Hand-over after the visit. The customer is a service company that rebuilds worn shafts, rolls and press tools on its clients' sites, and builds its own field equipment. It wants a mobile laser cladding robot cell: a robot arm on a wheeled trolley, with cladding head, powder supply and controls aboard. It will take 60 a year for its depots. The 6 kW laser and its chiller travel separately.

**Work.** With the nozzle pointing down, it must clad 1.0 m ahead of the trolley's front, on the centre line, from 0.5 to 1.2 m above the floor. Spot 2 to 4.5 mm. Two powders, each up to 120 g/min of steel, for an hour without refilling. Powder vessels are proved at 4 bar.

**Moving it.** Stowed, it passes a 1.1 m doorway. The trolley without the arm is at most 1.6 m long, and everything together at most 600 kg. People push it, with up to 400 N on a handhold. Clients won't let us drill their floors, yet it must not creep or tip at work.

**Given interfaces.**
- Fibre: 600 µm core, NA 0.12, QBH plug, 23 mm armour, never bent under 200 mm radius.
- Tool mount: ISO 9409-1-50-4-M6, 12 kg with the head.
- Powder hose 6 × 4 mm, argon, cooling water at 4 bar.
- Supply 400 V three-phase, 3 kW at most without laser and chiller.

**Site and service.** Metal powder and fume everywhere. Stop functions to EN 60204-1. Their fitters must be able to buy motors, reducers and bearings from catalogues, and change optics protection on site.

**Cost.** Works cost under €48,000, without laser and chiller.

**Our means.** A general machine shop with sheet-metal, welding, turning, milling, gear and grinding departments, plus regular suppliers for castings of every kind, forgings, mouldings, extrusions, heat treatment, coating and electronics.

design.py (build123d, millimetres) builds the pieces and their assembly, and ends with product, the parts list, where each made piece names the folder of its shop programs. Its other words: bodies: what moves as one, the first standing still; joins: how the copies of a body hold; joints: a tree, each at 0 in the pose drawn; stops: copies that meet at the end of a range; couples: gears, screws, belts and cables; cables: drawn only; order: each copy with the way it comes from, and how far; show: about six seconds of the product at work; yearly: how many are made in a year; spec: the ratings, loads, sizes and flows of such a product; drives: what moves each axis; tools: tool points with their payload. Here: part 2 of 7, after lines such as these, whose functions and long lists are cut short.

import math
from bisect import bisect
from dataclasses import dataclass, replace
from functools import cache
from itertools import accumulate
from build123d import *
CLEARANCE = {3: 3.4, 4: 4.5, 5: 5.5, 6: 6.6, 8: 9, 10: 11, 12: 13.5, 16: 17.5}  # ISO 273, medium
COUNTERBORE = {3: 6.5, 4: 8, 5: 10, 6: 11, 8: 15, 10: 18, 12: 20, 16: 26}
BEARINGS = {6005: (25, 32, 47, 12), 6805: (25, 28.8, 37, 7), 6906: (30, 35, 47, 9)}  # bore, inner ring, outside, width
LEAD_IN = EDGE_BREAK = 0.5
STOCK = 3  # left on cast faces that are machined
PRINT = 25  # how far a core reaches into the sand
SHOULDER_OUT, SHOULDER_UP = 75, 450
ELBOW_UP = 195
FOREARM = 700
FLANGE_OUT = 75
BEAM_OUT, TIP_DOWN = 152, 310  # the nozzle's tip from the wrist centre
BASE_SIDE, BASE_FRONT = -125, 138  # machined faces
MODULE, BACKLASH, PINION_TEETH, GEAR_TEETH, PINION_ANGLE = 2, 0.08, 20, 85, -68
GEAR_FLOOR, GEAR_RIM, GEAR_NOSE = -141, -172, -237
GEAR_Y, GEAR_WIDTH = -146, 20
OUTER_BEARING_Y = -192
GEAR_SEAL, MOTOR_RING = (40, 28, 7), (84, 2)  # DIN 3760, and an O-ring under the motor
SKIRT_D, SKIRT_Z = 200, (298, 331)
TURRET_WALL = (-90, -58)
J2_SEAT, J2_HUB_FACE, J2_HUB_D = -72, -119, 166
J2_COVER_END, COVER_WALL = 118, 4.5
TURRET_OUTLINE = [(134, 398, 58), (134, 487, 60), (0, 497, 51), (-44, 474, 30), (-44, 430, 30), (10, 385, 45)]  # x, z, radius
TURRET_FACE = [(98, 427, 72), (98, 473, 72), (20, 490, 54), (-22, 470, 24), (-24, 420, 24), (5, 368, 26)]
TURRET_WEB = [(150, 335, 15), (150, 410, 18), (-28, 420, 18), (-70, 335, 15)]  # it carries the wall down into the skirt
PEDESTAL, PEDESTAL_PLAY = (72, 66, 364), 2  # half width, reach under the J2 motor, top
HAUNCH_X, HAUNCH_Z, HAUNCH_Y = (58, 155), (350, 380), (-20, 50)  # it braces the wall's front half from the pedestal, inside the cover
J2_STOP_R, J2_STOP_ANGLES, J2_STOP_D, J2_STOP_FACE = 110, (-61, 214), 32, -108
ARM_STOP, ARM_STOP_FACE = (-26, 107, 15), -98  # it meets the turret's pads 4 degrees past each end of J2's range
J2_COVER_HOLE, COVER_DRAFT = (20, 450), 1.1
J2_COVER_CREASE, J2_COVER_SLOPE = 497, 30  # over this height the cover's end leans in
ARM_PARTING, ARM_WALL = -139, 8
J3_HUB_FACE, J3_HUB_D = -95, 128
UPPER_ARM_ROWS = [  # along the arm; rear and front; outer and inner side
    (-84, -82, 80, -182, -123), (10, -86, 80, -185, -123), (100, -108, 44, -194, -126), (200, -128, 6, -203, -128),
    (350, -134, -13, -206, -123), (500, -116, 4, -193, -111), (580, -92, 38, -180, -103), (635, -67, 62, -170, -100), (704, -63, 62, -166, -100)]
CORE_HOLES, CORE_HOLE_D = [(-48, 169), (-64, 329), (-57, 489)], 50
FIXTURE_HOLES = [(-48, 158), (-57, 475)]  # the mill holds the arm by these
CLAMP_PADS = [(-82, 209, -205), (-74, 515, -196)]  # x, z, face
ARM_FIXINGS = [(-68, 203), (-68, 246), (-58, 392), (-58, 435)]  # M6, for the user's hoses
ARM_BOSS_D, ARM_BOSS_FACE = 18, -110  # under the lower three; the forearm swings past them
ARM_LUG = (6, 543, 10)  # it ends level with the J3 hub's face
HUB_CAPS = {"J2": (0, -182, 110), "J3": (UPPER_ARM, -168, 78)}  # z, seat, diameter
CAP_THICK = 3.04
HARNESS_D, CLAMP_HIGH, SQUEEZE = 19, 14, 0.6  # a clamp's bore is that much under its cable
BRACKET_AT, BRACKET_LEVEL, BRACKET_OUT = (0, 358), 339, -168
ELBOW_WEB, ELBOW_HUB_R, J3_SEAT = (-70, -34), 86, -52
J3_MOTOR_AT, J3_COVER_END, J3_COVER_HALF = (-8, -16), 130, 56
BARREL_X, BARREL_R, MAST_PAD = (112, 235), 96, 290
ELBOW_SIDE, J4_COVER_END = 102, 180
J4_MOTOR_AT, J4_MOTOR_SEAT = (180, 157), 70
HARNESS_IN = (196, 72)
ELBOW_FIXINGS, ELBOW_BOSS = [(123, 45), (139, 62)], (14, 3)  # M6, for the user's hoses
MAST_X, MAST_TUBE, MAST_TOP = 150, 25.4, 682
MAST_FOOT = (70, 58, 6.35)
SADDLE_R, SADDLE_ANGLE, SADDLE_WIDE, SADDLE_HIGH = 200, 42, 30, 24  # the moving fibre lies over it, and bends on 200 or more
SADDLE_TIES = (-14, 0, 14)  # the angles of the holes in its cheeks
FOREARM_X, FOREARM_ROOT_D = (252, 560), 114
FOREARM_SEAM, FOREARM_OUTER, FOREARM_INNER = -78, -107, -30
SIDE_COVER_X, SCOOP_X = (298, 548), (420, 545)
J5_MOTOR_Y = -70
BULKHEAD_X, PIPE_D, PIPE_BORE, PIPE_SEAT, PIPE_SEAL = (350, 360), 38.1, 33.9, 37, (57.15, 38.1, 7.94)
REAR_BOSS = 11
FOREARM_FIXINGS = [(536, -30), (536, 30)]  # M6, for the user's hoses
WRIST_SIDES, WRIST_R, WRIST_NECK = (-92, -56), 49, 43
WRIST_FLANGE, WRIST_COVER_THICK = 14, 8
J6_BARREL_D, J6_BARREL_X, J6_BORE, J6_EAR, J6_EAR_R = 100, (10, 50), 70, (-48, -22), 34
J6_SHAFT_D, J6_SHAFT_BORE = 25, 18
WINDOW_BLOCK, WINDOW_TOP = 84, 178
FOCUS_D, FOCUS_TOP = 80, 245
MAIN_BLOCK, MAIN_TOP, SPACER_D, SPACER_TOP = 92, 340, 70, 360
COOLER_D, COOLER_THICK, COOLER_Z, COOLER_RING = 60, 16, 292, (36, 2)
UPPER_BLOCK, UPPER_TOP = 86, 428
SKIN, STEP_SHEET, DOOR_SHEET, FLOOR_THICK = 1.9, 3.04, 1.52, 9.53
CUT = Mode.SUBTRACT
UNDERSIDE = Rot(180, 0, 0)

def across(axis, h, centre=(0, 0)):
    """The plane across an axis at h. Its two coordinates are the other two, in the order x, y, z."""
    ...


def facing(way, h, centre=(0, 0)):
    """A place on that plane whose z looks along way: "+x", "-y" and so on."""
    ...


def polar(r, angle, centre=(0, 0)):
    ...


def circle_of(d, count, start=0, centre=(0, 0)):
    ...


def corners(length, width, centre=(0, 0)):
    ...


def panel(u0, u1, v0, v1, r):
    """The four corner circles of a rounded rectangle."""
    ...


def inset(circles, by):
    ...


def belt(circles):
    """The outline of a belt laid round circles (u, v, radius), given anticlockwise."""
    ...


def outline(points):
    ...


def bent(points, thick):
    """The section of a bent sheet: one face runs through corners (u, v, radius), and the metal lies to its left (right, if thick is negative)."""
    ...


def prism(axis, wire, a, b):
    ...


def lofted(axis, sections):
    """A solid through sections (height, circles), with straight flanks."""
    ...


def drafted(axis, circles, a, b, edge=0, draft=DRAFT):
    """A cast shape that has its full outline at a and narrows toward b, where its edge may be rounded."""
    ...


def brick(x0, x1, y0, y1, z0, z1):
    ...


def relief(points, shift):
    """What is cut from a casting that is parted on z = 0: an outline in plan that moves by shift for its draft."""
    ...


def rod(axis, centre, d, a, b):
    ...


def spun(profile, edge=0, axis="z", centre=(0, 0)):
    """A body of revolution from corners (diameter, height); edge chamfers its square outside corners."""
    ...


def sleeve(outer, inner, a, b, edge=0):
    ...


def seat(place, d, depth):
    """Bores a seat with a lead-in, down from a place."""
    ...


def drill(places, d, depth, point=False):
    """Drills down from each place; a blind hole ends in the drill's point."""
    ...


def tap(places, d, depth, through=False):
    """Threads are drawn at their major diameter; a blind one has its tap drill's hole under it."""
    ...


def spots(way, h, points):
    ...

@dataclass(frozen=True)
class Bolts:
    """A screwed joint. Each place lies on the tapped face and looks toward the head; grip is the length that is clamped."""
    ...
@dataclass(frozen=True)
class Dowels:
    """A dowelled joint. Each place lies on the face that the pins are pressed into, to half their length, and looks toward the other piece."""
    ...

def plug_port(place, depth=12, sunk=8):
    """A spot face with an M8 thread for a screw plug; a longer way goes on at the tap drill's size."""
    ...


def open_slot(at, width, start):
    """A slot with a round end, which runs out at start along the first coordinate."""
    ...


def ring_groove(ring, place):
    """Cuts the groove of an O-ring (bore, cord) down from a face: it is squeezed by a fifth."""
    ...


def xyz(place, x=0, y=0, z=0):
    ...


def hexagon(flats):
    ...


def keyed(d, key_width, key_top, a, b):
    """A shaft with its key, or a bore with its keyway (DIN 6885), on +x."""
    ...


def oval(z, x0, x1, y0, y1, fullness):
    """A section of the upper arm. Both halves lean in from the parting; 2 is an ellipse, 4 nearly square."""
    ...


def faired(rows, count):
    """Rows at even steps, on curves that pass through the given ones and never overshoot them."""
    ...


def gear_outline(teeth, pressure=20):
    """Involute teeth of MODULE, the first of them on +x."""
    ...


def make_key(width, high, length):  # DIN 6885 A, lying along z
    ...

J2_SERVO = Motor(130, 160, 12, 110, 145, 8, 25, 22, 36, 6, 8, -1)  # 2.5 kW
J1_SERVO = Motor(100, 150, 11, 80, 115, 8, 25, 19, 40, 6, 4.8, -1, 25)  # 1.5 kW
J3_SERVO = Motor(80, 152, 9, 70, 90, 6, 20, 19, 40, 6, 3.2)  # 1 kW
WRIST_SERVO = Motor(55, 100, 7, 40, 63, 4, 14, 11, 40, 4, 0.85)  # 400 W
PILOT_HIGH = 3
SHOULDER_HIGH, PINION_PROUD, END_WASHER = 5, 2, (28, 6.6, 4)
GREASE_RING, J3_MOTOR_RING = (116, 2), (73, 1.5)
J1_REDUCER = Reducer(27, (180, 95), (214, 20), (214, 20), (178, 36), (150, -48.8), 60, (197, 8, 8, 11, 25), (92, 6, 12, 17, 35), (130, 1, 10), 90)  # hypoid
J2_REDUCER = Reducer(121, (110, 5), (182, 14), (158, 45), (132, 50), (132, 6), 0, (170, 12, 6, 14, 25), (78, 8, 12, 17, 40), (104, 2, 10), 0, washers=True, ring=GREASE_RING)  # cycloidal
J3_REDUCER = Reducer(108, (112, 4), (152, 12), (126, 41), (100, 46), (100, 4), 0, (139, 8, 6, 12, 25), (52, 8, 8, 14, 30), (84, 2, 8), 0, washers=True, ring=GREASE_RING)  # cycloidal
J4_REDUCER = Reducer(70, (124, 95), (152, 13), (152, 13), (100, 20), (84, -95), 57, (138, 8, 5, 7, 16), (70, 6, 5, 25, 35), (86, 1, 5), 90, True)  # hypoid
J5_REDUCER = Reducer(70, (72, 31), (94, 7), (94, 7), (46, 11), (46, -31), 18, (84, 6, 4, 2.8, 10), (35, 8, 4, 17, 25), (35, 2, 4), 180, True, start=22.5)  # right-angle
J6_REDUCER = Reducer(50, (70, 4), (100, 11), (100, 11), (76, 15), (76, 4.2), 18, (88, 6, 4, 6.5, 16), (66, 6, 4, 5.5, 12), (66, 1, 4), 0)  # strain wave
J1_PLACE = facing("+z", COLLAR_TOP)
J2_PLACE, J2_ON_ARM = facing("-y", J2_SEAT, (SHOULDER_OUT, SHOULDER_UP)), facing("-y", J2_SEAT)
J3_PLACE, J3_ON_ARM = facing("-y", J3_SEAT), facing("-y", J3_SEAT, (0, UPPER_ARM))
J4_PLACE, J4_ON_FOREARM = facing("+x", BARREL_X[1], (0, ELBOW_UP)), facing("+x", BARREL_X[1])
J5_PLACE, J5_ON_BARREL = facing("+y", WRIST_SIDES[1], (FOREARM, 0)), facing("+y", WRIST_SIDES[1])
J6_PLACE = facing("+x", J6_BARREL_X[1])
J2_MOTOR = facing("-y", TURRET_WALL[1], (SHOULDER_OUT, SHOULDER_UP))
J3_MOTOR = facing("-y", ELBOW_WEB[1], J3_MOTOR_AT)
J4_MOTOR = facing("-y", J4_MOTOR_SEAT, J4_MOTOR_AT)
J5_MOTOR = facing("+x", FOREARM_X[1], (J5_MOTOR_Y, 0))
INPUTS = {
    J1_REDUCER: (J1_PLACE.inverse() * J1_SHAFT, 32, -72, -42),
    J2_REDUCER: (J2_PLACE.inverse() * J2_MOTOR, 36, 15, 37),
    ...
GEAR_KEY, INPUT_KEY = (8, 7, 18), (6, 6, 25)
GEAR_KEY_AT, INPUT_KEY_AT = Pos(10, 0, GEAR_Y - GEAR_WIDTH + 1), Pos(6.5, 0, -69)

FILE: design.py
PINION_PHASE = (180 - 180 / PINION_TEETH + PINION_ANGLE * (1 + GEAR_TEETH / PINION_TEETH)) % (360 / PINION_TEETH)
GEAR_SEAT, GEAR_BORE, GEAR_KEYWAY = 28, 27.95, 17.3  # keyed, and pressed on cold against the collar
PINION_BORE, PINION_KEYWAY, PINION_HUB = J1_SERVO.shaft, 12.3, 32
PINION_TOP = J1_SERVO.shaft_length + PINION_PROUD
PINION_Z = (PINION_TOP - GEAR_WIDTH - 4, PINION_TOP)
# The input key passes 1.1 clear inside the seal, and a 20 degree cone (DIN 3760) opens the lip. The hardened and ground track is smaller than the bearing that goes over it
INNER_BEARING_Y = GEAR_FLOOR + 1
SEAL_TRACK, SEAL_CONE = (INNER_BEARING_Y + BEARINGS[6906][3] + 1, BASE_SIDE + GEAR_SEAL[2] + 2), (24, 5.5)


@cache
def make_gear_shaft():
    (bore, _, _, width), (wide, collar, *_), track, (start, end), (tip, cone) = BEARINGS[6005], BEARINGS[6906], GEAR_SEAL[1], SEAL_TRACK, SEAL_CONE
    with BuildPart() as shaft:
        add(spun([(0, OUTER_BEARING_Y - width), (bore, OUTER_BEARING_Y - width), (bore, OUTER_BEARING_Y), (GEAR_SEAT, OUTER_BEARING_Y), (GEAR_SEAT, GEAR_Y), (collar - 1, GEAR_Y), (collar - 1, INNER_BEARING_Y),
                  (wide, INNER_BEARING_Y), (wide, start), (track, start), (track, end), (tip, end + cone), (19.94, end + cone), (19.94, -42), (0, -42)], LEAD_IN))
        add([make_key(GEAR_KEY[0], 9, GEAR_KEY[2]).moved(GEAR_KEY_AT), make_key(INPUT_KEY[0], 9, INPUT_KEY[2]).moved(INPUT_KEY_AT)], mode=CUT)
    return shaft.part


@cache
def make_gear():
    low, root = GEAR_Y - GEAR_WIDTH, MODULE * (GEAR_TEETH - 2.5)
    with BuildPart() as gear:
        add(prism("z", gear_outline(GEAR_TEETH), low, GEAR_Y))
        add(keyed(GEAR_BORE, GEAR_KEY[0], GEAR_KEYWAY, low, GEAR_Y), mode=CUT)
        drill(spots("+z", GEAR_Y, circle_of(root * 0.62, 6, 30)), 25, GEAR_WIDTH)
    return gear.part


@cache
def make_pinion():
    with BuildPart() as pinion:
        add(prism("z", gear_outline(PINION_TEETH), *PINION_Z))
        add(sleeve(PINION_HUB, 0, SHOULDER_HIGH, PINION_Z[0]))
        add(keyed(PINION_BORE, J1_SERVO.key, PINION_KEYWAY, SHOULDER_HIGH, PINION_TOP), mode=CUT)
        seat(facing("-z", SHOULDER_HIGH), PINION_BORE, 1)
    return pinion.part


# ================================================================ turret and J2
J2_AT = (SHOULDER_OUT, SHOULDER_UP)
J2_COVER_SCREWS = Bolts(spots("-y", TURRET_WALL[1], [(166, 524), (-50, 482), (-50, 422), (182, 396)]), 5, 8, 20)
TIES_X, TIE_AT = [BRACKET_AT[0] + x for x in (-8, 12)], (BRACKET_OUT + 19, BRACKET_LEVEL - CAP_THICK - HARNESS_D / 2 - 0.3)
BRACKET_SCREWS = Bolts(spots("-y", TURRET_WALL[0], [(x, BRACKET_AT[1]) for x in TIES_X]), 5, CAP_THICK, 12, "ISO7380")
BRACKET_PAD = panel(BRACKET_AT[0] - 19, BRACKET_AT[0] + 23, BRACKET_LEVEL - 1, BRACKET_AT[1] + 11, 5)
J2_COVER_SEAT = HAUNCH_Z[1] + 2  # the wall's back is faced from here up
J2_GREASE_Y = -66.5
J2_GREASE = [facing("+x", 180, (J2_GREASE_Y, SHOULDER_UP - 11)), facing("+z", 541, (SHOULDER_OUT - 35, J2_GREASE_Y))]  # in and out
# The cover slides on past the pedestal and the harness: both of its openings run out at the rim
J2_COVER_NOTCH = panel(-PEDESTAL[0] - PEDESTAL_PLAY, PEDESTAL[0] + PEDESTAL_PLAY, TURRET_WALL[0], PEDESTAL[1] + PEDESTAL_PLAY, 10)
J2_COVER_SLOT = open_slot(J2_COVER_HOLE, 24, TURRET_WALL[1])


@cache
def turret_blank():
    (low, high), (face, back), (half, reach, top) = SKIRT_Z, TURRET_WALL, PEDESTAL
    pedestal, haunch = panel(-half, half, high - 11, top, 8), panel(*HAUNCH_X, *HAUNCH_Z, 8)
    with BuildPart() as blank:
        add(lofted("y", [(back + STOCK, inset(TURRET_OUTLINE, -0.2)), (back - 12, inset(TURRET_OUTLINE, 0.3)), (face + 1, TURRET_FACE)]))
        add(drafted("y", TURRET_WEB, back + STOCK, face + 1, 3))
        add(prism("x", outline([(back - 1.5, low), (0, low), (0, J2_COVER_SEAT + 30), (back - 1.5, J2_COVER_SEAT + 2)]), -200, 250), mode=CUT)
        add(drafted("y", pedestal, 0, back - 4) + drafted("y", pedestal, 0, reach, 4))
        add(lofted("y", [(back - 4, haunch), (HAUNCH_Y[0], inset(haunch, 1)), (HAUNCH_Y[1], inset(panel(HAUNCH_X[0], half + 2, *HAUNCH_Z, 7.5), 3))]))
        add([drafted("y", [(*polar(J2_STOP_R, a, J2_AT), J2_STOP_D / 2)], face + 2, J2_STOP_FACE, 2) for a in J2_STOP_ANGLES])
        add(drafted("y", BRACKET_PAD, face + 2, face - STOCK))
        wedge = prism("x", outline([(0, low - STOCK - 2.7), (105, low - STOCK), (105, high - 1.4), (0, high + 1.4), (-105, high - 1.4), (-105, low - STOCK)]), -110, 110)
        add(rod("z", (0, 0), SKIRT_D, low - 10, high + 10) & wedge)
        add(drafted("y", [(*J2_AT, J2_REDUCER.flange[0] / 2 - 2)], face - STOCK, J2_SEAT - STOCK, 2), mode=CUT)
        add(drafted("y", [(*J2_AT, J2_SERVO.pilot / 2 - STOCK)], face, back + STOCK), mode=CUT)
    return blank.part


@cache
def make_turret():
    (face, back), case_bolts = TURRET_WALL, J2_REDUCER.case_bolts.at(J2_PLACE)
    with BuildPart() as turret:
        add(turret_blank())
        add([brick(-200, 250, -200, 200, 280, SKIRT_Z[0]), brick(-200, 250, back, -40, J2_COVER_SEAT, 600), prism("y", belt(inset(BRACKET_PAD, -1)), face - 10, face)], mode=CUT)
        add([rod("y", J2_AT, J2_REDUCER.flange[0] + 2, -100, J2_SEAT), rod("z", (0, 0), J1_REDUCER.hollow, 280, J2_COVER_SEAT)], mode=CUT)
        seat(J2_PLACE, J2_SERVO.pilot, 20)
        J1_REDUCER.link_seat(J1_PLACE, SKIRT_D)
        J1_REDUCER.link_bolts.at(J1_PLACE).clear(50)
        tap(case_bolts.places, case_bolts.d, back - J2_SEAT)
        J2_REDUCER.case_dowels.at(J2_PLACE).seats()
        J2_SERVO.bolts(J2_MOTOR).tap(back - J2_SEAT)
        J2_COVER_SCREWS.clear(30)
        BRACKET_SCREWS.tap()
        ring_groove(GREASE_RING, J2_MOTOR * UNDERSIDE)
        for place in J2_GREASE:
            plug_port(place, 53, 16)
    return turret.part


def j2_cover_bevel(wall):
    return brick(-200, 250, -wall, 60, -60, 120).moved(Pos(0, J2_COVER_END, J2_COVER_CREASE) * Rot(J2_COVER_SLOPE, 0, 0))


@cache
def j2_cover_blank():
    return drafted("y", TURRET_OUTLINE, TURRET_WALL[1] - STOCK, J2_COVER_END, 18, COVER_DRAFT) - j2_cover_bevel(0)


@cache
def j2_cover_core():
    back, walls = TURRET_WALL[1] - STOCK, inset(TURRET_OUTLINE, COVER_WALL)
    with BuildPart() as core:
        add(drafted("y", walls, back, J2_COVER_END - COVER_WALL, 18 - COVER_WALL, COVER_DRAFT))
        add(j2_cover_bevel(COVER_WALL), mode=CUT)
        for place, outward in zip(J2_COVER_SCREWS.places, (50, 140, 220, -5)):  # lugs that run out into the wall
            lug = lambda shift: [(*polar(shift, outward, (place.position.X, place.position.Z)), 7), (*polar(shift + 25, outward, (place.position.X, place.position.Z)), 11)]
            add(lofted("y", [(back, lug(0)), (back + 24, lug(0)), (back + 60, lug(24))]), mode=CUT)
        add(drafted("y", walls, back, back - PRINT, draft=5))
    return core.part


@cache
def make_j2_cover():
    with BuildPart() as cover:
        add(j2_cover_blank())
        add(j2_cover_core(), mode=CUT)
        add(brick(-200, 250, -100, TURRET_WALL[1], 300, 600), mode=CUT)
        add([prism("z", belt(J2_COVER_NOTCH), SKIRT_Z[1], PEDESTAL[2] + PEDESTAL_PLAY), prism("x", belt(J2_COVER_SLOT), -90, -60)], mode=CUT)
        J2_COVER_SCREWS.tap()
    return cover.part


@cache
def make_slot_grommet(width, length, bore):
    """It fills an open slot, which runs along -x in a cover's wall under z = 0, and is slit to go over its cable."""
    tongue = lambda more, short: outline([(short - length, -width / 2 - more), (width / 2 + more, -width / 2 - more, width / 2 + more), (width / 2 + more, width / 2 + more, width / 2 + more), (short - length, width / 2 + more)])
    with BuildPart() as grommet:
        add([prism("z", tongue(0, 0), -COVER_WALL, 0), prism("z", tongue(2.5, 7), 0, 2), prism("z", tongue(0.8, 7), -COVER_WALL - 2, -COVER_WALL)])
        add([sleeve(bore, 0, -10, 5), brick(-length, 0, -0.15, 0.15, -10, 5)], mode=CUT)
    return grommet.part


@cache
def make_harness_bracket():
    (x, z), face = BRACKET_AT, TURRET_WALL[0]
    with BuildPart() as bracket:
        add(prism("x", bent([(face, z + 10), (face, BRACKET_LEVEL - CAP_THICK, 2 * CAP_THICK), (BRACKET_OUT, BRACKET_LEVEL - CAP_THICK)], -CAP_THICK), x - 18, x + 22))
        BRACKET_SCREWS.clear()
        drill(spots("+z", BRACKET_LEVEL, [(u, TIE_AT[0] + s * 11) for u in TIES_X for s in (-1, 1)]), 5.5, CAP_THICK)  # for the harness ties
    return bracket.part


@cache
def make_harness_tie():
    (y, z), r = TIE_AT, HARNESS_D / 2 + 0.5
    loop = [(y, z, r), (y + r - 0.1, BRACKET_LEVEL - 0.1, 0.1), (y - r + 0.1, BRACKET_LEVEL - 0.1, 0.1)]
    with BuildPart() as tie:
        add(prism("x", belt(inset(loop, -1.2)), -1.8, 1.8) - prism("x", belt(loop), -2, 2))
    return tie.part


# ================================================================ upper arm (origin on J2, z toward J3)
CLAMP_SCREWS = Bolts(spots("+z", 0, [(-19, 0), (19, 0)]), 5, 2 * CLAMP_HIGH - 5, 35)
CLAMP_PLACES = [facing("-y", face, (x, z)) for x, z, face in CLAMP_PADS]
CAP_SCREWS = Bolts(tuple(facing("-y", face, (0, z)) for z, face, _ in HUB_CAPS.values()), 6, CAP_THICK, 16, "ISO7380")


def arm_body(rows, fullness, count):
    return Solid.make_loft([oval(*row, fullness) for row in faired(rows, count)])


def arm_end(row, depth):
    """Rows that close an end of the arm: a barrel toward its joint and a dome on the outer side."""
    z, x0, x1, y0, y1 = row
    return [(z + depth * (1 - math.sqrt(1 - f * f)), x0 * f, x1 * f, ARM_PARTING + (y0 - ARM_PARTING) * (0.1 + 0.9 * f), ARM_PARTING + (y1 - ARM_PARTING) * (1 - 1.3 * (1 - f) ** 3))
            for f in (0.2, 0.3, 0.4, 0.5, 0.6, 0.7, 0.8, 0.87, 0.93, 0.97)]


@cache
def upper_arm_blank():
    first, *rows, last = UPPER_ARM_ROWS
    with BuildPart() as blank:
        add(arm_body(arm_end(first, 84) + rows + arm_end(last, -64)[::-1], (2.8, 3.2), 34))
        for (z, face, cap), hub, seam in zip(HUB_CAPS.values(), (J2_HUB_D, J3_HUB_D), (J2_HUB_FACE, J3_HUB_FACE)):
            add(drafted("y", [(0, z, hub / 2 + 3)], ARM_PARTING, seam + STOCK) + lofted("y", [(ARM_PARTING, [(0, z, hub / 2 + 3)]), (face - STOCK, [(0, z, cap / 2 + 1)])]))
        add([drafted("y", panel(x - 29, x + 29, z - 18, z + 18, 9), face + 45, face - STOCK) for x, z, face in CLAMP_PADS])
        add([drafted("y", [ARM_STOP], ARM_PARTING, ARM_STOP_FACE, 2), drafted("y", [ARM_LUG], ARM_PARTING, J3_HUB_FACE, 2)])
        add([drafted("y", [(*at, ARM_BOSS_D / 2)], ARM_PARTING, ARM_BOSS_FACE, 2) for at in ARM_FIXINGS[:3]])
    return blank.part


@cache
def hub_cores():
    """The wells under the caps, where the heads of the reducers' screws lie."""
    cores = []
    for (z, face, cap), seam, reducer in zip(HUB_CAPS.values(), (J2_HUB_FACE, J3_HUB_FACE), (J2_REDUCER, J3_REDUCER)):
        mouth, floor, well = face - STOCK, seam - PILOT_HIGH - reducer.link_bolts.grip - 2, [(0, z, cap / 2 - 2.5)]
        cores.append(drafted("y", well, mouth, floor, draft=1) - drafted("y", [(0, z, 12)], floor + 1, mouth) + drafted("y", well, mouth, mouth - PRINT, draft=5))
    return cores


def core_prints():
    return [drafted("y", [(x, z, CORE_HOLE_D / 2 + 1)], -150, -80) for x, z in CORE_HOLES]


@cache
def upper_arm_core():
    rows = [(z, x0 + ARM_WALL + 1, x1 - ARM_WALL - 1, y0 + ARM_WALL + 2, max(y1 - ARM_WALL, ARM_PARTING + 3)) for z, x0, x1, y0, y1 in faired(UPPER_ARM_ROWS, 60) if 80 < z < 585]
    with BuildPart() as core:
        add(arm_body(rows, (2.8, 3.2), 12))
        add(core_prints())
    return core.part


@cache
def make_upper_arm():
    with BuildPart() as arm:
        add(upper_arm_blank())
        add([upper_arm_core(), *hub_cores()], mode=CUT)
        for (z, face, cap), hub, seam, reducer, place in zip(HUB_CAPS.values(), (J2_HUB_D, J3_HUB_D), (J2_HUB_FACE, J3_HUB_FACE), (J2_REDUCER, J3_REDUCER), (J2_ON_ARM, J3_ON_ARM)):
            add([rod("y", (0, z), hub + 16, seam, seam + 20), rod("y", (0, z), cap + 8, face - 30, face)], mode=CUT)
            reducer.link_seat(place, hub + 4.5)
            reducer.link_bolts.at(place).clear(90)
        for place in CLAMP_PLACES:
            add(brick(-36, 36, -26, 26, 0, 10).moved(place), mode=CUT)
            CLAMP_SCREWS.at(place).tap(26)
        CAP_SCREWS.tap()
        tap(spots("+y", J3_HUB_FACE, ARM_FIXINGS), 6, J3_HUB_FACE - ARM_PARTING, True)
        add([rod("y", at, 5.5, -220, -160) for at in FIXTURE_HOLES], mode=CUT)
    return arm.part


@cache
def make_hub_cap(joint):
    with BuildPart() as cap:
        with BuildSketch():
            Circle(HUB_CAPS[joint][2] / 2)
            Circle(CLEARANCE[6] / 2, mode=CUT)
        extrude(amount=CAP_THICK)
    return cap.part


def make_j2_cap():
    return make_hub_cap("J2")


def make_j3_cap():
    return make_hub_cap("J3")


@cache
def make_harness_clamp():
    """One of two halves, which meet on z = 0."""
    with BuildPart() as clamp:
        add(prism("y", outline([(-26, 0), (26, 0), (26, CLAMP_HIGH, 2), (-26, CLAMP_HIGH, 2)]), -17, 17))
        add(rod("y", (0, 0), HARNESS_D - SQUEEZE, -20, 20), mode=CUT)
        replace(CLAMP_SCREWS, grip=CLAMP_SCREWS.grip - CLAMP_HIGH).clear(5)
    return clamp.part


# ================================================================ elbow, J3 and J4
ELBOW_OUTLINE = [(0, 0, ELBOW_HUB_R), (BARREL_X[1] - 29, 66, 26), (BARREL_X[1] - 29, 76, 26)]
ELBOW_BOX = [(BARREL_X[0] + 40, 56, 37), (BARREL_X[1] - 30, 70, 26), (BARREL_X[1] - 34, 180, 30), (BARREL_X[0] + 38, 180, 30)]
J3_COVER_WALLS = panel(*[c + s * J3_COVER_HALF for c in J3_MOTOR_AT for s in (-1, 1)], 16)
J3_LEAD = (-14, 18)
J3_COVER_SLOT = open_slot(J3_LEAD, 14, ELBOW_WEB[1])
J3_GREASE_Y, J3_GREASE_FACE = -43, 3.5 - ELBOW_HUB_R
J3_GREASE = [facing("-z", J3_GREASE_FACE, (12, J3_GREASE_Y)), facing("-x", J3_GREASE_FACE, (J3_GREASE_Y, -14))]  # in and out
ELBOW_LEAD, ELBOW_LEAD_HOLE, ELBOW_BUSH_X = (-14, 62), 14, (115, 125)  # the J3 lead leaves the plug's room here
J4_COVER_CREST = [(152, 72, 12), (197, 80, 8), (202, 176, 8), (156, 176, 8)]
J3_COVER_SCREWS = Bolts(spots("+y", ELBOW_WEB[1], [(0, 56), (62, 0), (58, -46), (-74, 0)]), 4, 5, 12)
J4_COVER_SCREWS = Bolts(spots("+y", ELBOW_SIDE, [(129, 41), (218, 60), (217, 192), (134, 192)]), 4, 27, 35)
REAR_PLATE_SCREWS = Bolts(spots("-x", BARREL_X[0], circle_of(164, 4, 45, (0, ELBOW_UP))), 4, 4, 12, "ISO7380")
PIPE_MOUTH, PIPE_SEAL_DEEP = facing("-x", BARREL_X[0] - REAR_BOSS, (0, ELBOW_UP)), 9
MAST_SCREWS = Bolts(spots("+z", MAST_PAD, corners(52, 40, (MAST_X, 0))), 6, MAST_FOOT[2], 16)
PLUG_SCREWS = Bolts(spots("-y", ELBOW_WEB[0], [(HARNESS_IN[0] + 12, HARNESS_IN[1] + s * 20) for s in (-1, 1)]), 4, 5, 12)


def barrel_section(r, bulge, top):
    return [(0, ELBOW_UP, r), bulge, (29, top - 9, 8), (0, top - 14, 14), (-29, top - 9, 8)]


@cache
def elbow_blank():
    (rear, front), top = BARREL_X, MAST_PAD + STOCK + 1
    with BuildPart() as blank:
        add(lofted("x", [(rear - 7, barrel_section(BARREL_R, (74, 190, 25), top)), (140, barrel_section(BARREL_R, (80, 186, 28), top)),
                         (192, barrel_section(BARREL_R, (80, 186, 28), top)), (front + 7, barrel_section(78, (78, 180, 26), top - 18))]))
        ends = [(rear - STOCK - 3, 0), (rear - STOCK + 0.4, -130), (front + STOCK - 0.4, -130), (front + STOCK + 3, 0), (front + STOCK - 0.4, 130), (rear - STOCK + 0.4, 130)]
        add(prism("z", outline(ends), 0, 400), mode=Mode.INTERSECT)
        add(drafted("y", ELBOW_BOX, 0, ELBOW_SIDE + STOCK, draft=1.1) + drafted("y", ELBOW_BOX, 0, -60, draft=1.1))
        add(drafted("y", ELBOW_OUTLINE, ELBOW_WEB[1] + STOCK, ELBOW_WEB[0], 2))
        add([drafted("y", [(*at, ELBOW_BOSS[0] / 2)], ELBOW_WEB[0], ELBOW_WEB[0] - ELBOW_BOSS[1], draft=10) for at in ELBOW_FIXINGS])
        add(drafted("y", [(0, 0, J3_REDUCER.flange[0] / 2 - 2)], ELBOW_WEB[0], J3_SEAT - STOCK, 2), mode=CUT)
        add(drafted("y", [(*J3_MOTOR_AT, J3_SERVO.pilot / 2 - STOCK)], J3_SEAT - STOCK, ELBOW_WEB[1] + STOCK), mode=CUT)
    return blank.part


@cache
def elbow_core():
    (rear, front), land = BARREL_X, J4_REDUCER.body[0] - 2 * STOCK
    with BuildPart() as core:
        add(spun([(0, rear - 10), (128, rear - 10), (128, front - 28), (land, front - 23), (land, front + 10), (0, front + 10)], 0, "x", (0, ELBOW_UP)))
        add(spun([(0, rear + 18), (136, rear + 18), (150, rear + 25), (150, front - 50), (132, front - 34), (0, front - 34)], 0, "x", (-9, ELBOW_UP)))  # lightens the barrel
        add(prism("y", belt([(152, 60, 26), (202, 76, 18), (206, 104, 12), (140, 104, 12)]), -52, ELBOW_SIDE + 30))  # room for the plugs
        add(prism("y", belt(panel(142, 216, 100, 188, 12)), J4_MOTOR_SEAT + STOCK, ELBOW_SIDE + 30))
        add(prism("y", belt(panel(124, 150, 100, 150, 10)), -22, 22))  # the wrist's leads rise here
    return core.part


@cache
def make_elbow():
    (rear, front), (face, back), (x, z) = BARREL_X, ELBOW_WEB, J4_MOTOR_AT
    with BuildPart() as elbow:
        add(elbow_blank())
        add(elbow_core(), mode=CUT)
        for cut in (brick(90, rear, -200, 200, ELBOW_UP - BARREL_R - 1, 400), brick(front, 300, -200, 200, 0, 400),
                    brick(0, 300, -100, 100, MAST_PAD, 400), brick(0, 300, ELBOW_SIDE, 200, -100, 400), rod("y", (0, 0), 2 * ELBOW_HUB_R + 6, back, 0)):
            add(cut, mode=CUT)
        add([rod("y", (0, 0), J3_REDUCER.flange[0] + 2, face, J3_SEAT), prism("y", belt(panel(x - 31, x + 31, z - 31, z + 31, 7)), J4_MOTOR_SEAT, 100)], mode=CUT)
        seat(J3_PLACE, J3_REDUCER.body[0], J3_REDUCER.body[1] + 0.5)
        seat(J3_MOTOR * Rot(180, 0, 0), J3_SERVO.pilot, 20)
        seat(J4_PLACE, J4_REDUCER.body[0], 28)
        seat(J4_MOTOR * Rot(180, 0, 0), WRIST_SERVO.pilot, PILOT_HIGH + 0.5)
        add([rod("y", J4_MOTOR_AT, 16, 20, J4_MOTOR_SEAT), rod("y", HARNESS_IN, 22, face, -50), rod("x", ELBOW_LEAD, ELBOW_LEAD_HOLE, 100, 135)], mode=CUT)
        J3_REDUCER.case_bolts.at(J3_PLACE).tap(back - J3_SEAT)
        for place in J3_SERVO.bolts(J3_MOTOR).places:  # the one behind the reducer's O-ring is blind
            blind = math.hypot(place.position.X, place.position.Z) > J3_REDUCER.body[0] / 2
            tap([place], J3_SERVO.screw, J3_SERVO.bolts(J3_MOTOR).depth if blind else back - J3_SEAT - J3_REDUCER.body[1] - 0.5, not blind)
        J4_REDUCER.case_bolts.at(J4_PLACE).tap()
        J3_REDUCER.case_dowels.at(J3_PLACE).seats()
        J4_REDUCER.case_dowels.at(J4_PLACE).seats()
        ring_groove(J3_MOTOR_RING, J3_MOTOR * UNDERSIDE)
        for place in J3_GREASE:
            plug_port(place, 44)
        for bolts in (J3_COVER_SCREWS, J4_COVER_SCREWS, REAR_PLATE_SCREWS, MAST_SCREWS):
            bolts.tap()
        tap(spots("-y", face - ELBOW_BOSS[1], ELBOW_FIXINGS), 6, 10)
        WRIST_SERVO.bolts(J4_MOTOR).tap()
        PLUG_SCREWS.tap()
    return elbow.part


@cache
def j3_cover_blank():
    back = ELBOW_WEB[1] - STOCK
    with BuildPart() as blank:
        add(drafted("y", J3_COVER_WALLS, back + 1, J3_COVER_END, 7, COVER_DRAFT))
        add(drafted("y", [(0, 0, ELBOW_HUB_R - 2), (*J3_COVER_WALLS[3][:2], 18)], back, ELBOW_WEB[1] + 6.5, 2, 2))
    return blank.part


@cache
def j3_cover_core():
    back, walls = ELBOW_WEB[1] - STOCK, inset(J3_COVER_WALLS, COVER_WALL)
    return drafted("y", walls, back, J3_COVER_END - COVER_WALL, 3, COVER_DRAFT) + drafted("y", walls, back, back - PRINT, draft=5)


@cache
def make_j3_cover():
    with BuildPart() as cover:
        add(j3_cover_blank())
        add(j3_cover_core(), mode=CUT)
        add([brick(-100, 100, -60, ELBOW_WEB[1], -100, 100), prism("x", belt(J3_COVER_SLOT), 36, 90)], mode=CUT)
        J3_COVER_SCREWS.clear(3)
    return cover.part

@cache
def j4_cover_blank():
    return lofted("y", [(ELBOW_SIDE - STOCK, inset(ELBOW_BOX, 2)), (J4_COVER_END - 38, inset(ELBOW_BOX, 4)), (J4_COVER_END, J4_COVER_CREST)])


@cache
def j4_cover_core():
    back, walls = ELBOW_SIDE - STOCK, inset(ELBOW_BOX, 7)
    with BuildPart() as core:
        add(lofted("y", [(back, walls), (J4_COVER_END - 40, inset(walls, 2)), (J4_COVER_END - 5, inset(J4_COVER_CREST, 3))]))
        add([drafted("y", [(p.position.X, p.position.Z, 7)], back - 1, J4_COVER_END, draft=-2) for p in J4_COVER_SCREWS.places], mode=CUT)
        add(drafted("y", walls, back, back - PRINT, draft=5))
    return core.part


@cache
def make_j4_cover():
    with BuildPart() as cover:
        add(j4_cover_blank())
        add(j4_cover_core(), mode=CUT)
        add(brick(0, 300, 0, ELBOW_SIDE, -50, 300), mode=CUT)
        J4_COVER_SCREWS.clear(60)
    return cover.part


@cache
def make_rear_plate():
    rear = BARREL_X[0]
    with BuildPart() as plate:
        add(prism("x", belt([(0, ELBOW_UP, BARREL_R - 2), (29, MAST_PAD - 8, 8), (-29, MAST_PAD - 8, 8)]), rear - REAR_PLATE_SCREWS.grip, rear))
        add(rod("x", (0, ELBOW_UP), 88, rear - REAR_BOSS, rear))
        seat(PIPE_MOUTH, PIPE_SEAL[0], PIPE_SEAL_DEEP)
        add(rod("x", (0, ELBOW_UP), 44, rear - REAR_BOSS, rear), mode=CUT)
        REAR_PLATE_SCREWS.clear()
    return plate.part


@cache
def make_elbow_grommet():
    face, end = ELBOW_BUSH_X
    with BuildPart() as grommet:
        add(spun([(LEAD_D, face - 2), (ELBOW_LEAD_HOLE + 4, face - 2), (ELBOW_LEAD_HOLE + 4, face), (ELBOW_LEAD_HOLE + 0.8, face), (ELBOW_LEAD_HOLE + 0.8, end), (LEAD_D, end)], LEAD_IN, "x", ELBOW_LEAD))
    return grommet.part


@cache
def make_harness_plug():
    (x, z), face = HARNESS_IN, ELBOW_WEB[0]
    with BuildPart() as plug:
        add(prism("y", belt(panel(x - 18, x + 20, z - 26, z + 26, 6)), face - PLUG_SCREWS.grip, face))
        add(prism("y", belt(panel(x - 16, x + 18, z - 14, z + 14, 5)), face - 30, face - 1))
        add(prism("y", belt(panel(x - 18, x + 7, z - 48, z, 5)), face - 34, face - 6))
        PLUG_SCREWS.clear()
    return plug.part


# The mast stands on z = 0
MAST_HIGH = MAST_TOP - MAST_PAD
SADDLE_AT = (0, MAST_HIGH - SADDLE_R)


def saddle_band(inner, outer):
    return Wire([*[Edge.make_three_point_arc(*[polar(r, 90 + s * SADDLE_ANGLE / 2, SADDLE_AT) for s in (-1, 0, 1)]) for r in (inner, outer)],
                 *[Edge.make_line(*[polar(r, 90 + s * SADDLE_ANGLE / 2, SADDLE_AT) for r in (inner, outer)]) for s in (-1, 1)]])


@cache
def make_mast_foot():
    length, width, thick = MAST_FOOT
    with BuildPart() as foot:
        with BuildSketch():
            RectangleRounded(length, width, 5)
            Circle(4, mode=CUT)  # vents the tube
        extrude(amount=thick)
        MAST_SCREWS.at(Pos(-MAST_X, 0, -MAST_PAD)).clear()
    return foot.part


@cache
def make_mast():
    with BuildPart() as mast:
        with BuildSketch(Plane.XY.offset(MAST_FOOT[2])):
            RectangleRounded(MAST_TUBE, MAST_TUBE, 3)
            RectangleRounded(MAST_TUBE - 2 * SKIN, MAST_TUBE - 2 * SKIN, 3 - SKIN, mode=CUT)
        extrude(amount=MAST_HIGH - MAST_FOOT[2] - 0.4)
    return mast.part


@cache
def make_saddle():
    with BuildPart() as saddle:
        add(prism("y", saddle_band(SADDLE_R, SADDLE_R + CAP_THICK), -SADDLE_WIDE / 2, SADDLE_WIDE / 2))
    return saddle.part


@cache
def make_saddle_cheek():
    with BuildPart() as cheek:
        add(prism("y", saddle_band(SADDLE_R, SADDLE_R + SADDLE_HIGH), 0, CAP_THICK))
        fillet(cheek.edges().filter_by(Axis.Y).sort_by(Axis.Z)[-2:], 10)
        drill(spots("-y", 0, [polar(SADDLE_R + 15, 90 + a, SADDLE_AT) for a in SADDLE_TIES]), 9, CAP_THICK)
    return cheek.part


# ================================================================ forearm and wrist
END_SECTION = (FOREARM_OUTER, FOREARM_INNER, -49, 49)
SIDE_COVER_SCREWS = Bolts(spots("-y", FOREARM_SEAM, corners(140, 94, (455, 0))), 4, 7, 16)
WRIST_SCREWS = Bolts(spots("+x", FOREARM_X[1], [(y, z) for y in (-98.5, -38.5) for z in (-40, 40)]), 5, WRIST_FLANGE, 25)
WRIST_COVER_SCREWS = Bolts(spots("-y", WRIST_SIDES[0], [(625, -36), (655, 37), polar(42, 45, (FOREARM, 0)), polar(42, -45, (FOREARM, 0))]), 3, 4, 12)
WRIST_DOWELS = Dowels(spots("+x", FOREARM_X[1], [(-84, -40), (-54, 40)]), 6)
WRIST_LEAD, LEAD_D, LEAD_HOLE = (J5_MOTOR_Y, 36.5), 7, 9
PIPE_SPOT, PIPE_STOP = 40, BULKHEAD_X[0] + 1  # the spot face that the pipe's shoulder stops on
LEAD_WAY, WRIST_RECESS = [(640, 18, 7), (680, 12, 7)], 4  # the J6 lead crosses to the J5 axis here


def forearm_section(side=-96, high=57, ridge=FOREARM_OUTER, round_side=50):
    return [(0, 0, round_side), (side + 22, high - 22, 22), (ridge + 31, 0, 31), (side + 22, 22 - high, 22)]


def forearm_skin(front):
    return lofted("x", [(268, forearm_section(-60, 51.5, -66)), (SIDE_COVER_X[0] - 2, forearm_section()), (front, forearm_section())])


@cache
def forearm_blank():
    (rear, front), (outer, inner, low, high), (start, end) = FOREARM_X, END_SECTION, SIDE_COVER_X
    flange = [(inner - 10, low + 9, 9), (inner - 20, 0, 20.3), (inner - 10, high - 9, 9), (outer + 10, high - 9, 9), (outer + 20, 0, 20.3), (outer + 10, low + 9, 9)]
    with BuildPart() as blank:
        add(forearm_skin(end - 6) + lofted("x", [(end - 6, forearm_section()), (end + 4, forearm_section(-92, 48, -100, 44))]))
        add(spun([(0, rear - 8), (FOREARM_ROOT_D, rear - 8), (FOREARM_ROOT_D, 270), (104, 280), (0, 280)], 0, "x"))
        add(relief([(SCOOP_X[0] - 14, 62), (SCOOP_X[1], inner - 0.5), (600, inner - 0.5), (600, 62)], (0, -2)), mode=CUT)
        add(prism("x", belt(flange), end - 4, front + 8))
        add(Solid.make_loft([across("z", z) * outline([(start + 4 - s, -130), (end - 4.5 + s, -130), (end - 4.5 + s, FOREARM_SEAM - 4.5 + s), (start + 4 - s, FOREARM_SEAM - 4.5 + s)]) for z, s in ((-70, 2), (0, 0), (70, 2))], ruled=True), mode=CUT)
        add([relief([(200, -80), (rear - 4.5, -80), (rear - 4.5, 80), (200, 80)], (2, 0)), relief([(front + 4.5, -130), (600, -130), (600, 0), (front + 4.5, 0)], (-2, 0))], mode=CUT)
    return blank.part


@cache
def forearm_core():
    rear, front = FOREARM_X
    with BuildPart() as core:
        add(rod("x", (0, 0), J4_REDUCER.hollow, rear - 30, 290))
        for rows in (((278, 0, 30), (292, 1, 41), (BULKHEAD_X[0], 3, 40)), ((BULKHEAD_X[1], 3, 40), (425, 5, 39), (front + 20, 15, 39))):  # the leads' room and the scoop
            add(Solid.make_loft([across("x", x) * belt([(y, 0, r)]) for x, y, r in rows], ruled=True))
        add(rod("x", (0, 0), PIPE_SEAT - 2 * STOCK, *BULKHEAD_X))
        add(prism("y", belt(panel(SIDE_COVER_X[0] + 12, SIDE_COVER_X[1] - 5, -41, 41, 12)), -125, -41))  # the J5 motor's bay
        add(prism("y", belt(panel(SIDE_COVER_X[0] + 12, BULKHEAD_X[0] - 1, -26, 26, 12)), -50, -10))
    return core.part


@cache
def make_forearm():
    (rear, front), (start, end) = FOREARM_X, SIDE_COVER_X
    with BuildPart() as forearm:
        add(forearm_blank())
        add(forearm_core(), mode=CUT)
        add([brick(200, rear, -80, 80, -80, 80), brick(front, 600, -130, 0, -80, 80), brick(start, end, -130, FOREARM_SEAM, -80, 80)], mode=CUT)
        add([prism("x", belt(panel(J5_MOTOR_Y - 29, J5_MOTOR_Y + 29, -29, 29, 5)), end - 8, front), rod("x", WRIST_LEAD, LEAD_HOLE, end - 12, front)], mode=CUT)
        J4_REDUCER.link_seat(J4_ON_FOREARM, FOREARM_ROOT_D)
        add(rod("x", (0, 0), PIPE_SPOT, BULKHEAD_X[0] - 1, PIPE_STOP), mode=CUT)
        add(rod("x", (0, 0), PIPE_SEAT, PIPE_STOP, BULKHEAD_X[1] + 1), mode=CUT)
        for bolts in (J4_REDUCER.link_bolts.at(J4_ON_FOREARM), SIDE_COVER_SCREWS):
            bolts.tap()
        WRIST_SCREWS.tap()
        WRIST_DOWELS.seats()
        add([rod("y", at, 12, FOREARM_INNER + 2, 0) for at in FOREARM_FIXINGS], mode=CUT)
        tap(spots("+y", FOREARM_INNER + 2, FOREARM_FIXINGS), 6, 7)
    return forearm.part


@cache
def make_j4_pipe():
    rear, front, spigot = BARREL_X[0] - REAR_BOSS - 1, BULKHEAD_X[1], PIPE_SEAT - 0.08
    with BuildPart() as pipe:
        add(spun([(PIPE_BORE, rear), (PIPE_D - 2, rear), (PIPE_D, rear + 2), (PIPE_D, PIPE_STOP), (spigot, PIPE_STOP), (spigot, front - 1), (spigot - 1, front), (PIPE_BORE, front)], 0, "x"))
    return pipe.part


@cache
def side_cover_blank():
    (start, end), back = SIDE_COVER_X, FOREARM_SEAM + STOCK
    with BuildPart() as blank:
        add(prism("x", belt(forearm_section()), start, end))
        add(prism("z", outline([(start + 0.6, back), (start + 1.6, -110), (end - 1.6, -110), (end - 0.6, back)]), -70, 70), mode=Mode.INTERSECT)
    return blank.part


@cache
def side_cover_core():
    (start, end), back = SIDE_COVER_X, FOREARM_SEAM + STOCK
    with BuildPart() as core:
        add(prism("x", belt(inset(forearm_section(), 4.5)), start + 6, end))
        add(brick(start, end, back, -110, -70, 70) & side_cover_blank(), mode=Mode.INTERSECT)
        add([drafted("y", [(p.position.X, p.position.Z * 1.04, 8.5)], back + 1, -110, draft=-3) for p in SIDE_COVER_SCREWS.places], mode=CUT)
        add(drafted("y", panel(start + 6, end - 0.6, -52, 52, 3), back, back + PRINT, draft=5))
    return core.part


@cache
def make_side_cover():
    with BuildPart() as cover:
        add(side_cover_blank())
        add(side_cover_core(), mode=CUT)
        add(brick(200, 600, FOREARM_SEAM, 0, -80, 80), mode=CUT)
        SIDE_COVER_SCREWS.clear(30)
    return cover.part


def wrist_outline(start):
    nose = [(FOREARM + 18, WRIST_R, 20), (FOREARM + WRIST_R, 22, 20)]
    side = [*start, (630, WRIST_NECK, 40), (FOREARM - 14, WRIST_R, 40), *nose]
    return outline([(p[0], -p[1], *p[2:]) for p in side] + side[::-1])


@cache
def make_wrist_arm():
    root, (outer, inner) = FOREARM_X[1], WRIST_SIDES
    with BuildPart() as wrist:
        add(prism("x", belt(panel(*END_SECTION, 9)), root, root + WRIST_FLANGE))
        add(prism("y", wrist_outline([(root + WRIST_FLANGE, END_SECTION[3])]), outer, inner))
        seat(J5_PLACE, J5_REDUCER.body[0], inner - outer)
        add(prism("y", belt([(596, -18, 10), (642, -18, 10), (642, 20, 10), (596, 31, 10)]), outer, inner - 4), mode=CUT)  # room for the drive shaft
        add(prism("y", belt(LEAD_WAY), outer, outer + 6), mode=CUT)
        seat(J5_MOTOR * Rot(180, 0, 0), WRIST_SERVO.pilot, PILOT_HIGH + 0.5)
        add([rod("x", (J5_MOTOR_Y, 0), 19, root, FOREARM - 30), rod("x", WRIST_LEAD, LEAD_HOLE, root, 598)], mode=CUT)
        WRIST_SCREWS.clear()
        WRIST_DOWELS.sockets()
        J5_REDUCER.case_dowels.at(J5_PLACE).seats()
        for bolts in (WRIST_SERVO.bolts(J5_MOTOR), J5_REDUCER.case_bolts.at(J5_PLACE), WRIST_COVER_SCREWS):
            bolts.tap()
    return wrist.part


@cache
def make_wrist_cover():
    inner, outer = WRIST_SIDES[0], WRIST_SIDES[0] - WRIST_COVER_THICK
    with BuildPart() as cover:
        add(prism("y", wrist_outline([(581, 48.2, 8)]), outer, inner))
        chamfer(cover.edges().group_by(Axis.Y)[0], 3)
        add(prism("y", belt([(640, 0, 26), (FOREARM, 0, J5_REDUCER.body[0] / 2)]), inner - WRIST_RECESS, inner), mode=CUT)
        WRIST_COVER_SCREWS.clear(WRIST_COVER_THICK)
    return cover.part


# A coil of flat cable, between the wrist cover and the J5 reducer, takes the J6 lead through J5's whole turn
COIL_Y, COIL_HUB, COIL_STEM = (WRIST_SIDES[0] - WRIST_RECESS, WRIST_SIDES[1] - J5_REDUCER.body[1]), 44, -60
COIL_LUG = (662, 14.7, 6.8)


@cache
def make_coil_case():
    back, face = COIL_Y
    with BuildPart() as case:
        add([rod("y", (FOREARM, 0), J5_REDUCER.body[0] - 0.1, back, face), prism("y", belt([COIL_LUG, (*LEAD_WAY[1][:2], COIL_LUG[2])]), back, face)])
        add(rod("y", (FOREARM, 0), COIL_HUB + 0.2, back + 1.5, face), mode=CUT)
    return case.part


@cache
def make_coil_hub():
    """Its stem stands in the J5 output, and its pin in one of the counterbores there."""
    back, face = COIL_Y
    x, _, z = xyz(J5_ON_BARREL * J5_REDUCER.link_bolts.places[0])
    with BuildPart() as hub:
        add([rod("y", (0, 0), COIL_HUB, back + 1.6, face), rod("y", (0, 0), J5_REDUCER.hollow - 0.1, face, COIL_STEM), rod("y", (x, z), COUNTERBORE[4] - 0.1, face, face + 5)])
    return hub.part


DRIVE_KEY, DRIVE_KEY_AT = (4, 4, 10), Pos(3, 0, INPUTS[J5_REDUCER][2] - 1.5)
DRIVE_SLOT_END = WRIST_SERVO.shaft_length


@cache
def make_drive_shaft():
    """Along the J5 motor's axis, from its flange. It is keyed at both ends, and bonded on the motor's shaft."""
    shaft, key, end = WRIST_SERVO.shaft, WRIST_SERVO.key, INPUTS[J5_REDUCER][3] - 0.5
    with BuildPart() as drive:
        add(spun([(shaft, 22), (18, 22), (18, 48), (shaft - 0.02, 48), (shaft - 0.02, end), (0, end), (0, 42 + 0.3 * shaft), (shaft, 42)], 0.3))
        add([make_key(key, 9, DRIVE_SLOT_END).moved(Pos(shaft / 2 - 1, 0, 0)), make_key(DRIVE_KEY[0], 9, DRIVE_KEY[2]).moved(DRIVE_KEY_AT)], mode=CUT)
    return drive.part


@cache
def make_set_screw(d, length, cone=False):
    tip = d / 4 if cone else d - 0.9
    with BuildPart() as screw:
        add(spun([(0, -length), (tip, -length), (d, (d - tip) / 2 - length), (d, 0), (0, 0)]))
        add(prism("z", hexagon(d / 2), -0.39 * d, 0), mode=CUT)
    return screw.part


# J6 (origin on the wrist centre)
TOOL_SCREWS = Bolts(spots("+x", FLANGE_OUT, circle_of(50, 4, 45)), 6, 16, 25)  # ISO 9409-1-50-4-M6
TOOL_DOWEL_AT = (0, 25)
TOOL_DOWEL = facing("+x", FLANGE_OUT, TOOL_DOWEL_AT)
J6_STATOR_X, J6_BRAKE_X, J6_ENCODER_X, J6_BEARING_X, J6_LEAD_Y = (35, 45), (26.5, 35), (23, 26.5), 15, -32
J6_SEAL = (33, 24.9, 4)  # it shuts the back; its track is 0.1 under the bearing's seat
J6_BRAKE_D, J6_ENCODER_D = 64, 58  # each ring stops on its own shoulder, and the leads pass the smaller ones in a channel


@cache
def make_j6_housing():
    """A ring for the J6 drive, with an ear that sits on the J5 output."""
    (rear, front), r, pad, (_, _, outside, width) = J6_BARREL_X, J6_BARREL_D / 2, J6_EAR[0], BEARINGS[6805]
    with BuildPart() as housing:
        add(prism("x", outline([(pad, -J6_EAR_R), (-22, -r, 30), (r, -r, r), (r, r, r), (-22, r, 30), (pad, J6_EAR_R)]), rear, front))
        add(prism("y", outline([(rear, J6_EAR_R), (-J6_EAR_R, J6_EAR_R, J6_EAR_R), (-J6_EAR_R, -J6_EAR_R, J6_EAR_R), (rear, -J6_EAR_R)]), *J6_EAR))
        seat(J6_PLACE, J6_BORE, front - J6_STATOR_X[0])
        for d, (low, high) in ((J6_BRAKE_D, J6_BRAKE_X), (J6_ENCODER_D, J6_ENCODER_X)):
            seat(facing("+x", high), d, high - low)
        seat(facing("+x", J6_ENCODER_X[0]), outside, J6_ENCODER_X[0] - J6_BEARING_X)
        J5_REDUCER.link_seat(J5_ON_BARREL, 2 * J6_EAR_R)
        seat(facing("-x", rear), J6_SEAL[0], J6_BEARING_X - rear)
        add([rod("y", (0, 0), 14, pad, J6_LEAD_Y + 8), rod("x", (J6_LEAD_Y, 0), LEAD_HOLE, 0, front)], mode=CUT)
        J5_REDUCER.link_bolts.at(J5_ON_BARREL).tap()
        J6_REDUCER.case_bolts.at(J6_PLACE).tap()
        J6_REDUCER.case_dowels.at(J6_PLACE).seats()
    return housing.part


@cache
def make_j6_shaft():
    bore, ring, _, width = BEARINGS[6805]
    collar, step, end = J6_BEARING_X + width, J6_STATOR_X[1] + 1, J6_BARREL_X[1] + INPUTS[J6_REDUCER][3] - 0.5
    rear, track = J6_BARREL_X[0], J6_SEAL[1]
    with BuildPart() as shaft:
        add(spun([(J6_SHAFT_BORE, rear - 2.5), (track - 2.4, rear - 2.5), (track, rear), (track, J6_BEARING_X - LEAD_IN), (bore, J6_BEARING_X), (bore, collar), (ring, collar), (ring, J6_ENCODER_X[0]), (J6_SHAFT_D, J6_ENCODER_X[0]),
                  (J6_SHAFT_D, step), (21.98, step), (21.98, end), (J6_SHAFT_BORE, end)], 0.3, "x"))
        add(brick(step + 0.3, end, 10.18, 15, -15, 15), mode=CUT)
    return shaft.part


@cache
def make_j6_ring(outer, inner, span, short=0):
    """Stator, rotor, brake and encoder are rings. Those that turn lie against each other and the shaft's collar."""
    with BuildPart() as ring:
        add(spun([(inner, span[0]), (outer, span[0]), (outer, span[1] - short), (inner, span[1] - short)], 0.3, "x"))
    return ring.part


@cache
def make_tool_flange():
    face, rim = J6_BARREL_X[1] + J6_REDUCER.output[1], 82
    with BuildPart() as flange:
        add(spun([(J6_SHAFT_BORE, face - PILOT_HIGH), (rim, face - PILOT_HIGH), (rim, FLANGE_OUT), (31.5, FLANGE_OUT), (31.5, FLANGE_OUT - 6), (J6_SHAFT_BORE, FLANGE_OUT - 6)], LEAD_IN, "x"))
        J6_REDUCER.link_seat(J6_PLACE, rim, FLANGE_OUT - face)
        J6_REDUCER.link_bolts.at(J6_PLACE).clear(10)
        TOOL_SCREWS.tap(FLANGE_OUT - face)
        drill([TOOL_DOWEL], 6, FLANGE_OUT - face)
    return flange.part


# ================================================================ cladding head (origin on the nozzle's tip, x forward)
SPIGOT = 2
INLET_WAYS = [45 + 90 * i for i in range(4)]
BRACKET_X = (FLANGE_OUT - BEAM_OUT, -MAIN_BLOCK / 2)
LOWER_SCREWS = Bolts(spots("-z", WINDOW_TOP, corners(28, 49)), 4, 47, 55)
FOCUS_SCREWS = Bolts(spots("+z", FOCUS_TOP + SPIGOT, circle_of(66, 4, 45)), 4, 32, 40)
TIE_SCREWS = Bolts(spots("+z", MAIN_TOP, corners(68, 68)), 5, UPPER_TOP - MAIN_TOP, 100)
SOCKET_SCREWS = Bolts(spots("+z", UPPER_TOP, circle_of(70, 4, 45)), 4, 8, 16)
HEAD_SCREWS = Bolts(spots("+x", BRACKET_X[1], corners(70, 44, (0, 288))), 5, 30, 40)
HEAD_DOWELS = Dowels(spots("+x", BRACKET_X[1], [(-35, 288), (35, 288)]), 6)
COOLER = facing("+y", MAIN_BLOCK / 2, (0, COOLER_Z))
COOLER_SCREWS = Bolts(spots("+z", 0, circle_of(51, 3, -90)), 3, 11, 16)
COOLER_PORTS = spots("+z", COOLER_THICK, [(0, -9), (0, 9)])  # water in and out
STRIP_SCREWS = Bolts(spots("+x", MAIN_BLOCK / 2 - 3, [(0, 256), (0, 329)]), 4, CAP_THICK, 10, "ISO7380")
SIDE_PLATE = panel(-34, 34, FOCUS_TOP + 4, MAIN_TOP - 4, 8)
SIDE_PLATE_SCREWS = Bolts(spots("-y", 3 - MAIN_BLOCK / 2, corners(48, 75, (0, (FOCUS_TOP + MAIN_TOP) / 2))), 4, CAP_THICK, 10, "ISO7380")
DRAWER_SCREWS = Bolts(spots("+x", WINDOW_BLOCK / 2, [(s * 25, WINDOW_TOP - 6) for s in (-1, 1)]), 3, 6, 12)
# Two split clamps take the pull of the 6 x 4 powder hoses, which would bend the inlet tubes. Their bores are 0.3 under the hose
HOSE_CLAMP, HOSES_X, HOSE_BORE = (22, 8, 15), (-14, 14), 5.7  # half width, height of one half, half length
